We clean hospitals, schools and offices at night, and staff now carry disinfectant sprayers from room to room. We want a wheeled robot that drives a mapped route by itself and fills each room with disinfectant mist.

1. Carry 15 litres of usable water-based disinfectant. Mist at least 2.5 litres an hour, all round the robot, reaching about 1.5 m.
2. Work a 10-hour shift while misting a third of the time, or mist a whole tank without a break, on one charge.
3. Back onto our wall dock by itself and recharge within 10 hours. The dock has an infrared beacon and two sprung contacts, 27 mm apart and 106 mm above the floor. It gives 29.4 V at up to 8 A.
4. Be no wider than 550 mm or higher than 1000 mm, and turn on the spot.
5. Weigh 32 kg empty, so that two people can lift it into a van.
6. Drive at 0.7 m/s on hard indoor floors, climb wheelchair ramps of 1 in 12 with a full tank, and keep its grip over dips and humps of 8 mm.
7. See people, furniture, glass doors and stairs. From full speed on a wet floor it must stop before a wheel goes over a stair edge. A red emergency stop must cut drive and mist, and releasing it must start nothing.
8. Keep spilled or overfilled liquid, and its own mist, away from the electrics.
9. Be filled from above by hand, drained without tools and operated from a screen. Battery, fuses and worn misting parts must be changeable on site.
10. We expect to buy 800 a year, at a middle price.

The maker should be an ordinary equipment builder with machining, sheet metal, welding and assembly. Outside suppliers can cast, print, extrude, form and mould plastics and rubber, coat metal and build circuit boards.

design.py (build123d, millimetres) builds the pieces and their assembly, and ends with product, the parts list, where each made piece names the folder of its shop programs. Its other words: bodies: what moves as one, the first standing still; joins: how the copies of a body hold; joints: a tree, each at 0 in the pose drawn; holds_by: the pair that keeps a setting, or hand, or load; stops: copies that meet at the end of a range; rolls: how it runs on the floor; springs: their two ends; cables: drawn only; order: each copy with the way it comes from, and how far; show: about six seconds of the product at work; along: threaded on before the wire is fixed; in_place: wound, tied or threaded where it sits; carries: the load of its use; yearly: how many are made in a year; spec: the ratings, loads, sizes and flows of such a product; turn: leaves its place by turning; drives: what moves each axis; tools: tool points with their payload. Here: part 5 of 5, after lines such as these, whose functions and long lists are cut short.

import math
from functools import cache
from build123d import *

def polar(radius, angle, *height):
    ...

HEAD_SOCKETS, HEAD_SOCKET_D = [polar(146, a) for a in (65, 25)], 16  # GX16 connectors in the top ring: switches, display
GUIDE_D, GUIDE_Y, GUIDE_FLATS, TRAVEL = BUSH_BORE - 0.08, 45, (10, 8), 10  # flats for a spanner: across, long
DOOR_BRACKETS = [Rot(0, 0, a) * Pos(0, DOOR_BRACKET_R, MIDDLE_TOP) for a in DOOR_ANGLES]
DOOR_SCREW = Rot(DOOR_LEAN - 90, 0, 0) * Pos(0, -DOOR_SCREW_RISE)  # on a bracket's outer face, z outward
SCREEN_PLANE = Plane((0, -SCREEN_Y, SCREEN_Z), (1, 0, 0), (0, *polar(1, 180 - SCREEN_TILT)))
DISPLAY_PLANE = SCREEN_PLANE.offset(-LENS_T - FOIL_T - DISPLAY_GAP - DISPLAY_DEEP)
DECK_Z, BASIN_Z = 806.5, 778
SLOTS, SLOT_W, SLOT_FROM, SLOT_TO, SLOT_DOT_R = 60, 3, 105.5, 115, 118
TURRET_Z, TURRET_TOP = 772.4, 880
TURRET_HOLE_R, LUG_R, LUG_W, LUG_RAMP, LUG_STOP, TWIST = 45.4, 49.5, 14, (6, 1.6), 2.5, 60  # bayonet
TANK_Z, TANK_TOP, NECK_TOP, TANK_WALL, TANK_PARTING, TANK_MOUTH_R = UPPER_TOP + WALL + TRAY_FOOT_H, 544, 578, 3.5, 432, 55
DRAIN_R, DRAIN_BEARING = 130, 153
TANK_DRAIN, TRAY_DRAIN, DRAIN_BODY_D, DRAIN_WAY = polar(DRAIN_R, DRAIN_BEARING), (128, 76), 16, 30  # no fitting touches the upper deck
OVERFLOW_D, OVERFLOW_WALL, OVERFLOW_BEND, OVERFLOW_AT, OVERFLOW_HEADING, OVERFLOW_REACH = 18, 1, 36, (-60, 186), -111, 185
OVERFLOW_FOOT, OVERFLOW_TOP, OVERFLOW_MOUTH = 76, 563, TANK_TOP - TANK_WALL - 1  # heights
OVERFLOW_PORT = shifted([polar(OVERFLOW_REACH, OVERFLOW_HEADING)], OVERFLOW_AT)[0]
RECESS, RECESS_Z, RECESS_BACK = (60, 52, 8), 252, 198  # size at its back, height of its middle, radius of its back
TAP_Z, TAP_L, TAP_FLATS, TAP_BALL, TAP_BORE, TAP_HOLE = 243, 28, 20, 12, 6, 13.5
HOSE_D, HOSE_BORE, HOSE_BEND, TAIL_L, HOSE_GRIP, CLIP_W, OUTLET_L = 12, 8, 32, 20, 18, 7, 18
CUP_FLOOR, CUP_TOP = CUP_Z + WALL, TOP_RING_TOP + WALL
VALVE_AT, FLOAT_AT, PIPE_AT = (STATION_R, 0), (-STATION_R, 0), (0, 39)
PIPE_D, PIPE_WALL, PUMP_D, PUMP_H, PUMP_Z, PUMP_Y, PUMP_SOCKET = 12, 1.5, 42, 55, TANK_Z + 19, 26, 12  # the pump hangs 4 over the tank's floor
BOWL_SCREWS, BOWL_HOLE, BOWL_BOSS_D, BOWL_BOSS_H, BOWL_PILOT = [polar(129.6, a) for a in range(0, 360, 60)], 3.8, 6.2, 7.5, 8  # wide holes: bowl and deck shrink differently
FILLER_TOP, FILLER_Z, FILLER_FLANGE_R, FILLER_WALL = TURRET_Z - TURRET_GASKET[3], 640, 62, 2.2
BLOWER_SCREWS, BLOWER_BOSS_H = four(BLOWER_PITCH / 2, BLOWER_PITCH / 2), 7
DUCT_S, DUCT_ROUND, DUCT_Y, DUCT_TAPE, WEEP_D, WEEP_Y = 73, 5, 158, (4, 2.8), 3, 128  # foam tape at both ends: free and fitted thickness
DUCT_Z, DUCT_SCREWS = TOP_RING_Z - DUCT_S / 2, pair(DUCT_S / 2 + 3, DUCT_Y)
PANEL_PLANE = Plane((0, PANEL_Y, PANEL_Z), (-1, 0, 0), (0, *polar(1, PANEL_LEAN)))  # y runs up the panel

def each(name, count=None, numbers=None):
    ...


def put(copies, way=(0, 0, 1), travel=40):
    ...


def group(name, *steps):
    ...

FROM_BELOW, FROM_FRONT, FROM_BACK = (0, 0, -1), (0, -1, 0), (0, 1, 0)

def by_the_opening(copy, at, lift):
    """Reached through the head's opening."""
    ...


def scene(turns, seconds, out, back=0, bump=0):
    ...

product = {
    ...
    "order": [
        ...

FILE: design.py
        group("top ring", {"put": ["Top ring-1"]}, put(each("Top ring nut", 10), FROM_BELOW), put(["Switch socket-1", "Display socket-1"], FROM_BELOW), put(each("Socket nut", 2)),
              put(each("Head post", 4)), put(each("Head post screw", 4), FROM_BELOW), put("@air duct", FROM_BELOW), put(each("Duct screw", 2)),
              put("@mist board", FROM_BELOW), put(each("Mist bracket screw", 2))),
        put("@top ring"), put(each("Top ring screw", 4)),
        group("mist cup", {"put": ["Mist cup-1"]}, put(each("Atomiser seal", 8), FROM_BELOW), put(each("Atomiser", 8), FROM_BELOW), put(each("Atomiser nut", 8), travel=110),
              put("Valve seal-1", FROM_BELOW), put("Cup valve-1", FROM_BELOW), put("Float seal-1", travel=110), put("Cup float-1", travel=110), put("Pump pipe-1", FROM_BELOW), put("Pump-1", FROM_BELOW)),
        put("@mist cup", travel=480), put("Pump gland-1", FROM_FRONT), {"put": ["Gland nut-1"], "path": [[0, 20, 0], [0, 0, 160]]},
        put("Band-1", travel=460), put(each("Body standoff", 4)), put("Body shell-1", travel=440), put(each("Body screw", 4)), put("Filter pad-1", FROM_BACK), put("Filter cover-1", FROM_BACK),
        *[group(f"screen bracket {k}", {"put": [f"Screen bracket-{k}"]}, put(f"Screen bracket nut-{k}", FROM_BELOW, 10)) for k in (1, 2)],
        group("display", {"put": ["Display-1"]}, *[put(f"@screen bracket {k}", -DISPLAY_PLANE.z_dir) for k in (1, 2)], put(each("Display screw", 4), -DISPLAY_PLANE.z_dir)),
        group("touch lens", {"put": ["Screen lens-1"]}, put("Touch foil-1", -SCREEN_PLANE.z_dir)),
        group("head", {"put": ["Head shell-1"]}, put(each("Deck insert", 4)), put("@touch lens", FROM_FRONT), put(["Head camera-1", "Camera bezel-1"], FROM_FRONT),
              {"put": ["@display"], "path": [[0, 16, 0], [0, 0, -110]]}, put(each("Screen bracket screw", 2)), put(["Stop body-1", "Stop head-1"], PANEL_PLANE.z_dir), put("Stop nut-1", -PANEL_PLANE.z_dir),
              put("Stop contacts-1", -PANEL_PLANE.z_dir), put(["Main switch-1", "Main rocker-1"], PANEL_PLANE.z_dir),
              put(["Reset body-1", "Reset button-1"], PANEL_PLANE.z_dir), put("Reset nut-1", -PANEL_PLANE.z_dir), put("Head seal-1", FROM_BELOW), put("Deck seal-1")),
        put("@head", travel=120), put(each("Head screw", 4)), *[by_the_opening(f"{name} plug-1", at, 15) for name, at in zip(("Switch", "Display"), HEAD_SOCKETS)],
        group("mist hood", {"put": ["Mist hood-1"]}, put("Hood gasket-1", FROM_BELOW, 50)), put("@mist hood", travel=180), put(each("Hood screw", 6), travel=150),
        group("top deck", {"put": ["Filler-1"]}, put("Turret gasket-1"), put("Top deck-1"), put(each("Filler screw", 3)), put("Bowl gasket-1", FROM_BELOW, 210),
              put("Mist bowl-1", FROM_BELOW, 210), put(each("Bowl screw", len(BOWL_SCREWS)), FROM_BELOW, 80)),
        put("@top deck", travel=210), put(each("Top deck screw", 4)),
        {**put("Turret-1", travel=50), "turn": {"at": [0, 0, TURRET_Z], "axis": [0, 0, 1], "angle": TWIST}},
        put("Battery-1", FROM_BELOW, 160), put("Battery tray-1", FROM_BELOW), put(each("Battery tray screw", 4), FROM_BELOW),
        put("Service door-1", FROM_BACK), *[put(f"Door screw-{k}", (place * DOOR_SCREW).z_axis.direction) for k, place in enumerate(DOOR_BRACKETS, 1)],
    ],
    "show": [
        scene(1, 0.7, 50),
        scene(4, 1.8, 680),
        scene(5, 0.4, 740, bump=TRAVEL),
        scene(6, 0.4, 800),
        scene(7, 0.7, 800, back=50),
        scene(10, 2, 800, back=350),
    ],
    "spec": {"size": [500, 500, 880], "grams": 32000, "volts": 24, "run_hours": 10, "flows": [
        {"of": "water", "bar": 0.1, "in": [*PIPE_AT, PUMP_Z + 15], "out": [*PIPE_AT, CUP_FLOOR - 1], "bore": 6},  # from the pump up into the cup
        {"of": "water", "bar": 0, "in": [0, 0, FILLER_TOP], "out": [0, 0, TANK_TOP], "bore": 2.5},  # through the strainer into the tank
        {"of": "water", "bar": 0, "in": [*OVERFLOW_PORT, OVERFLOW_MOUTH + 2], "out": [*OVERFLOW_AT, OVERFLOW_FOOT + 2], "bore": 14},  # the overflow
        {"of": "water", "bar": 0.03, "in": [*TANK_DRAIN, TANK_Z], "out": polar(RECESS_BACK + TAP_L + TAIL_L - 2, DRAIN_BEARING, TAP_Z), "open": {"drain tap": 90}, "shut": {"drain tap": 0}, "bore": 5},
        {"of": "air", "bar": 0, "in": [0, DUCT_Y - 2 * BLOWER_BOSS_H, DUCT_Z], "out": polar((SLOT_FROM + SLOT_TO) / 2, 180 / SLOTS, BASIN_Z + 10), "bore": 2.5}]},  # through the cup, under the baffle, up the riser, out of the grille
}
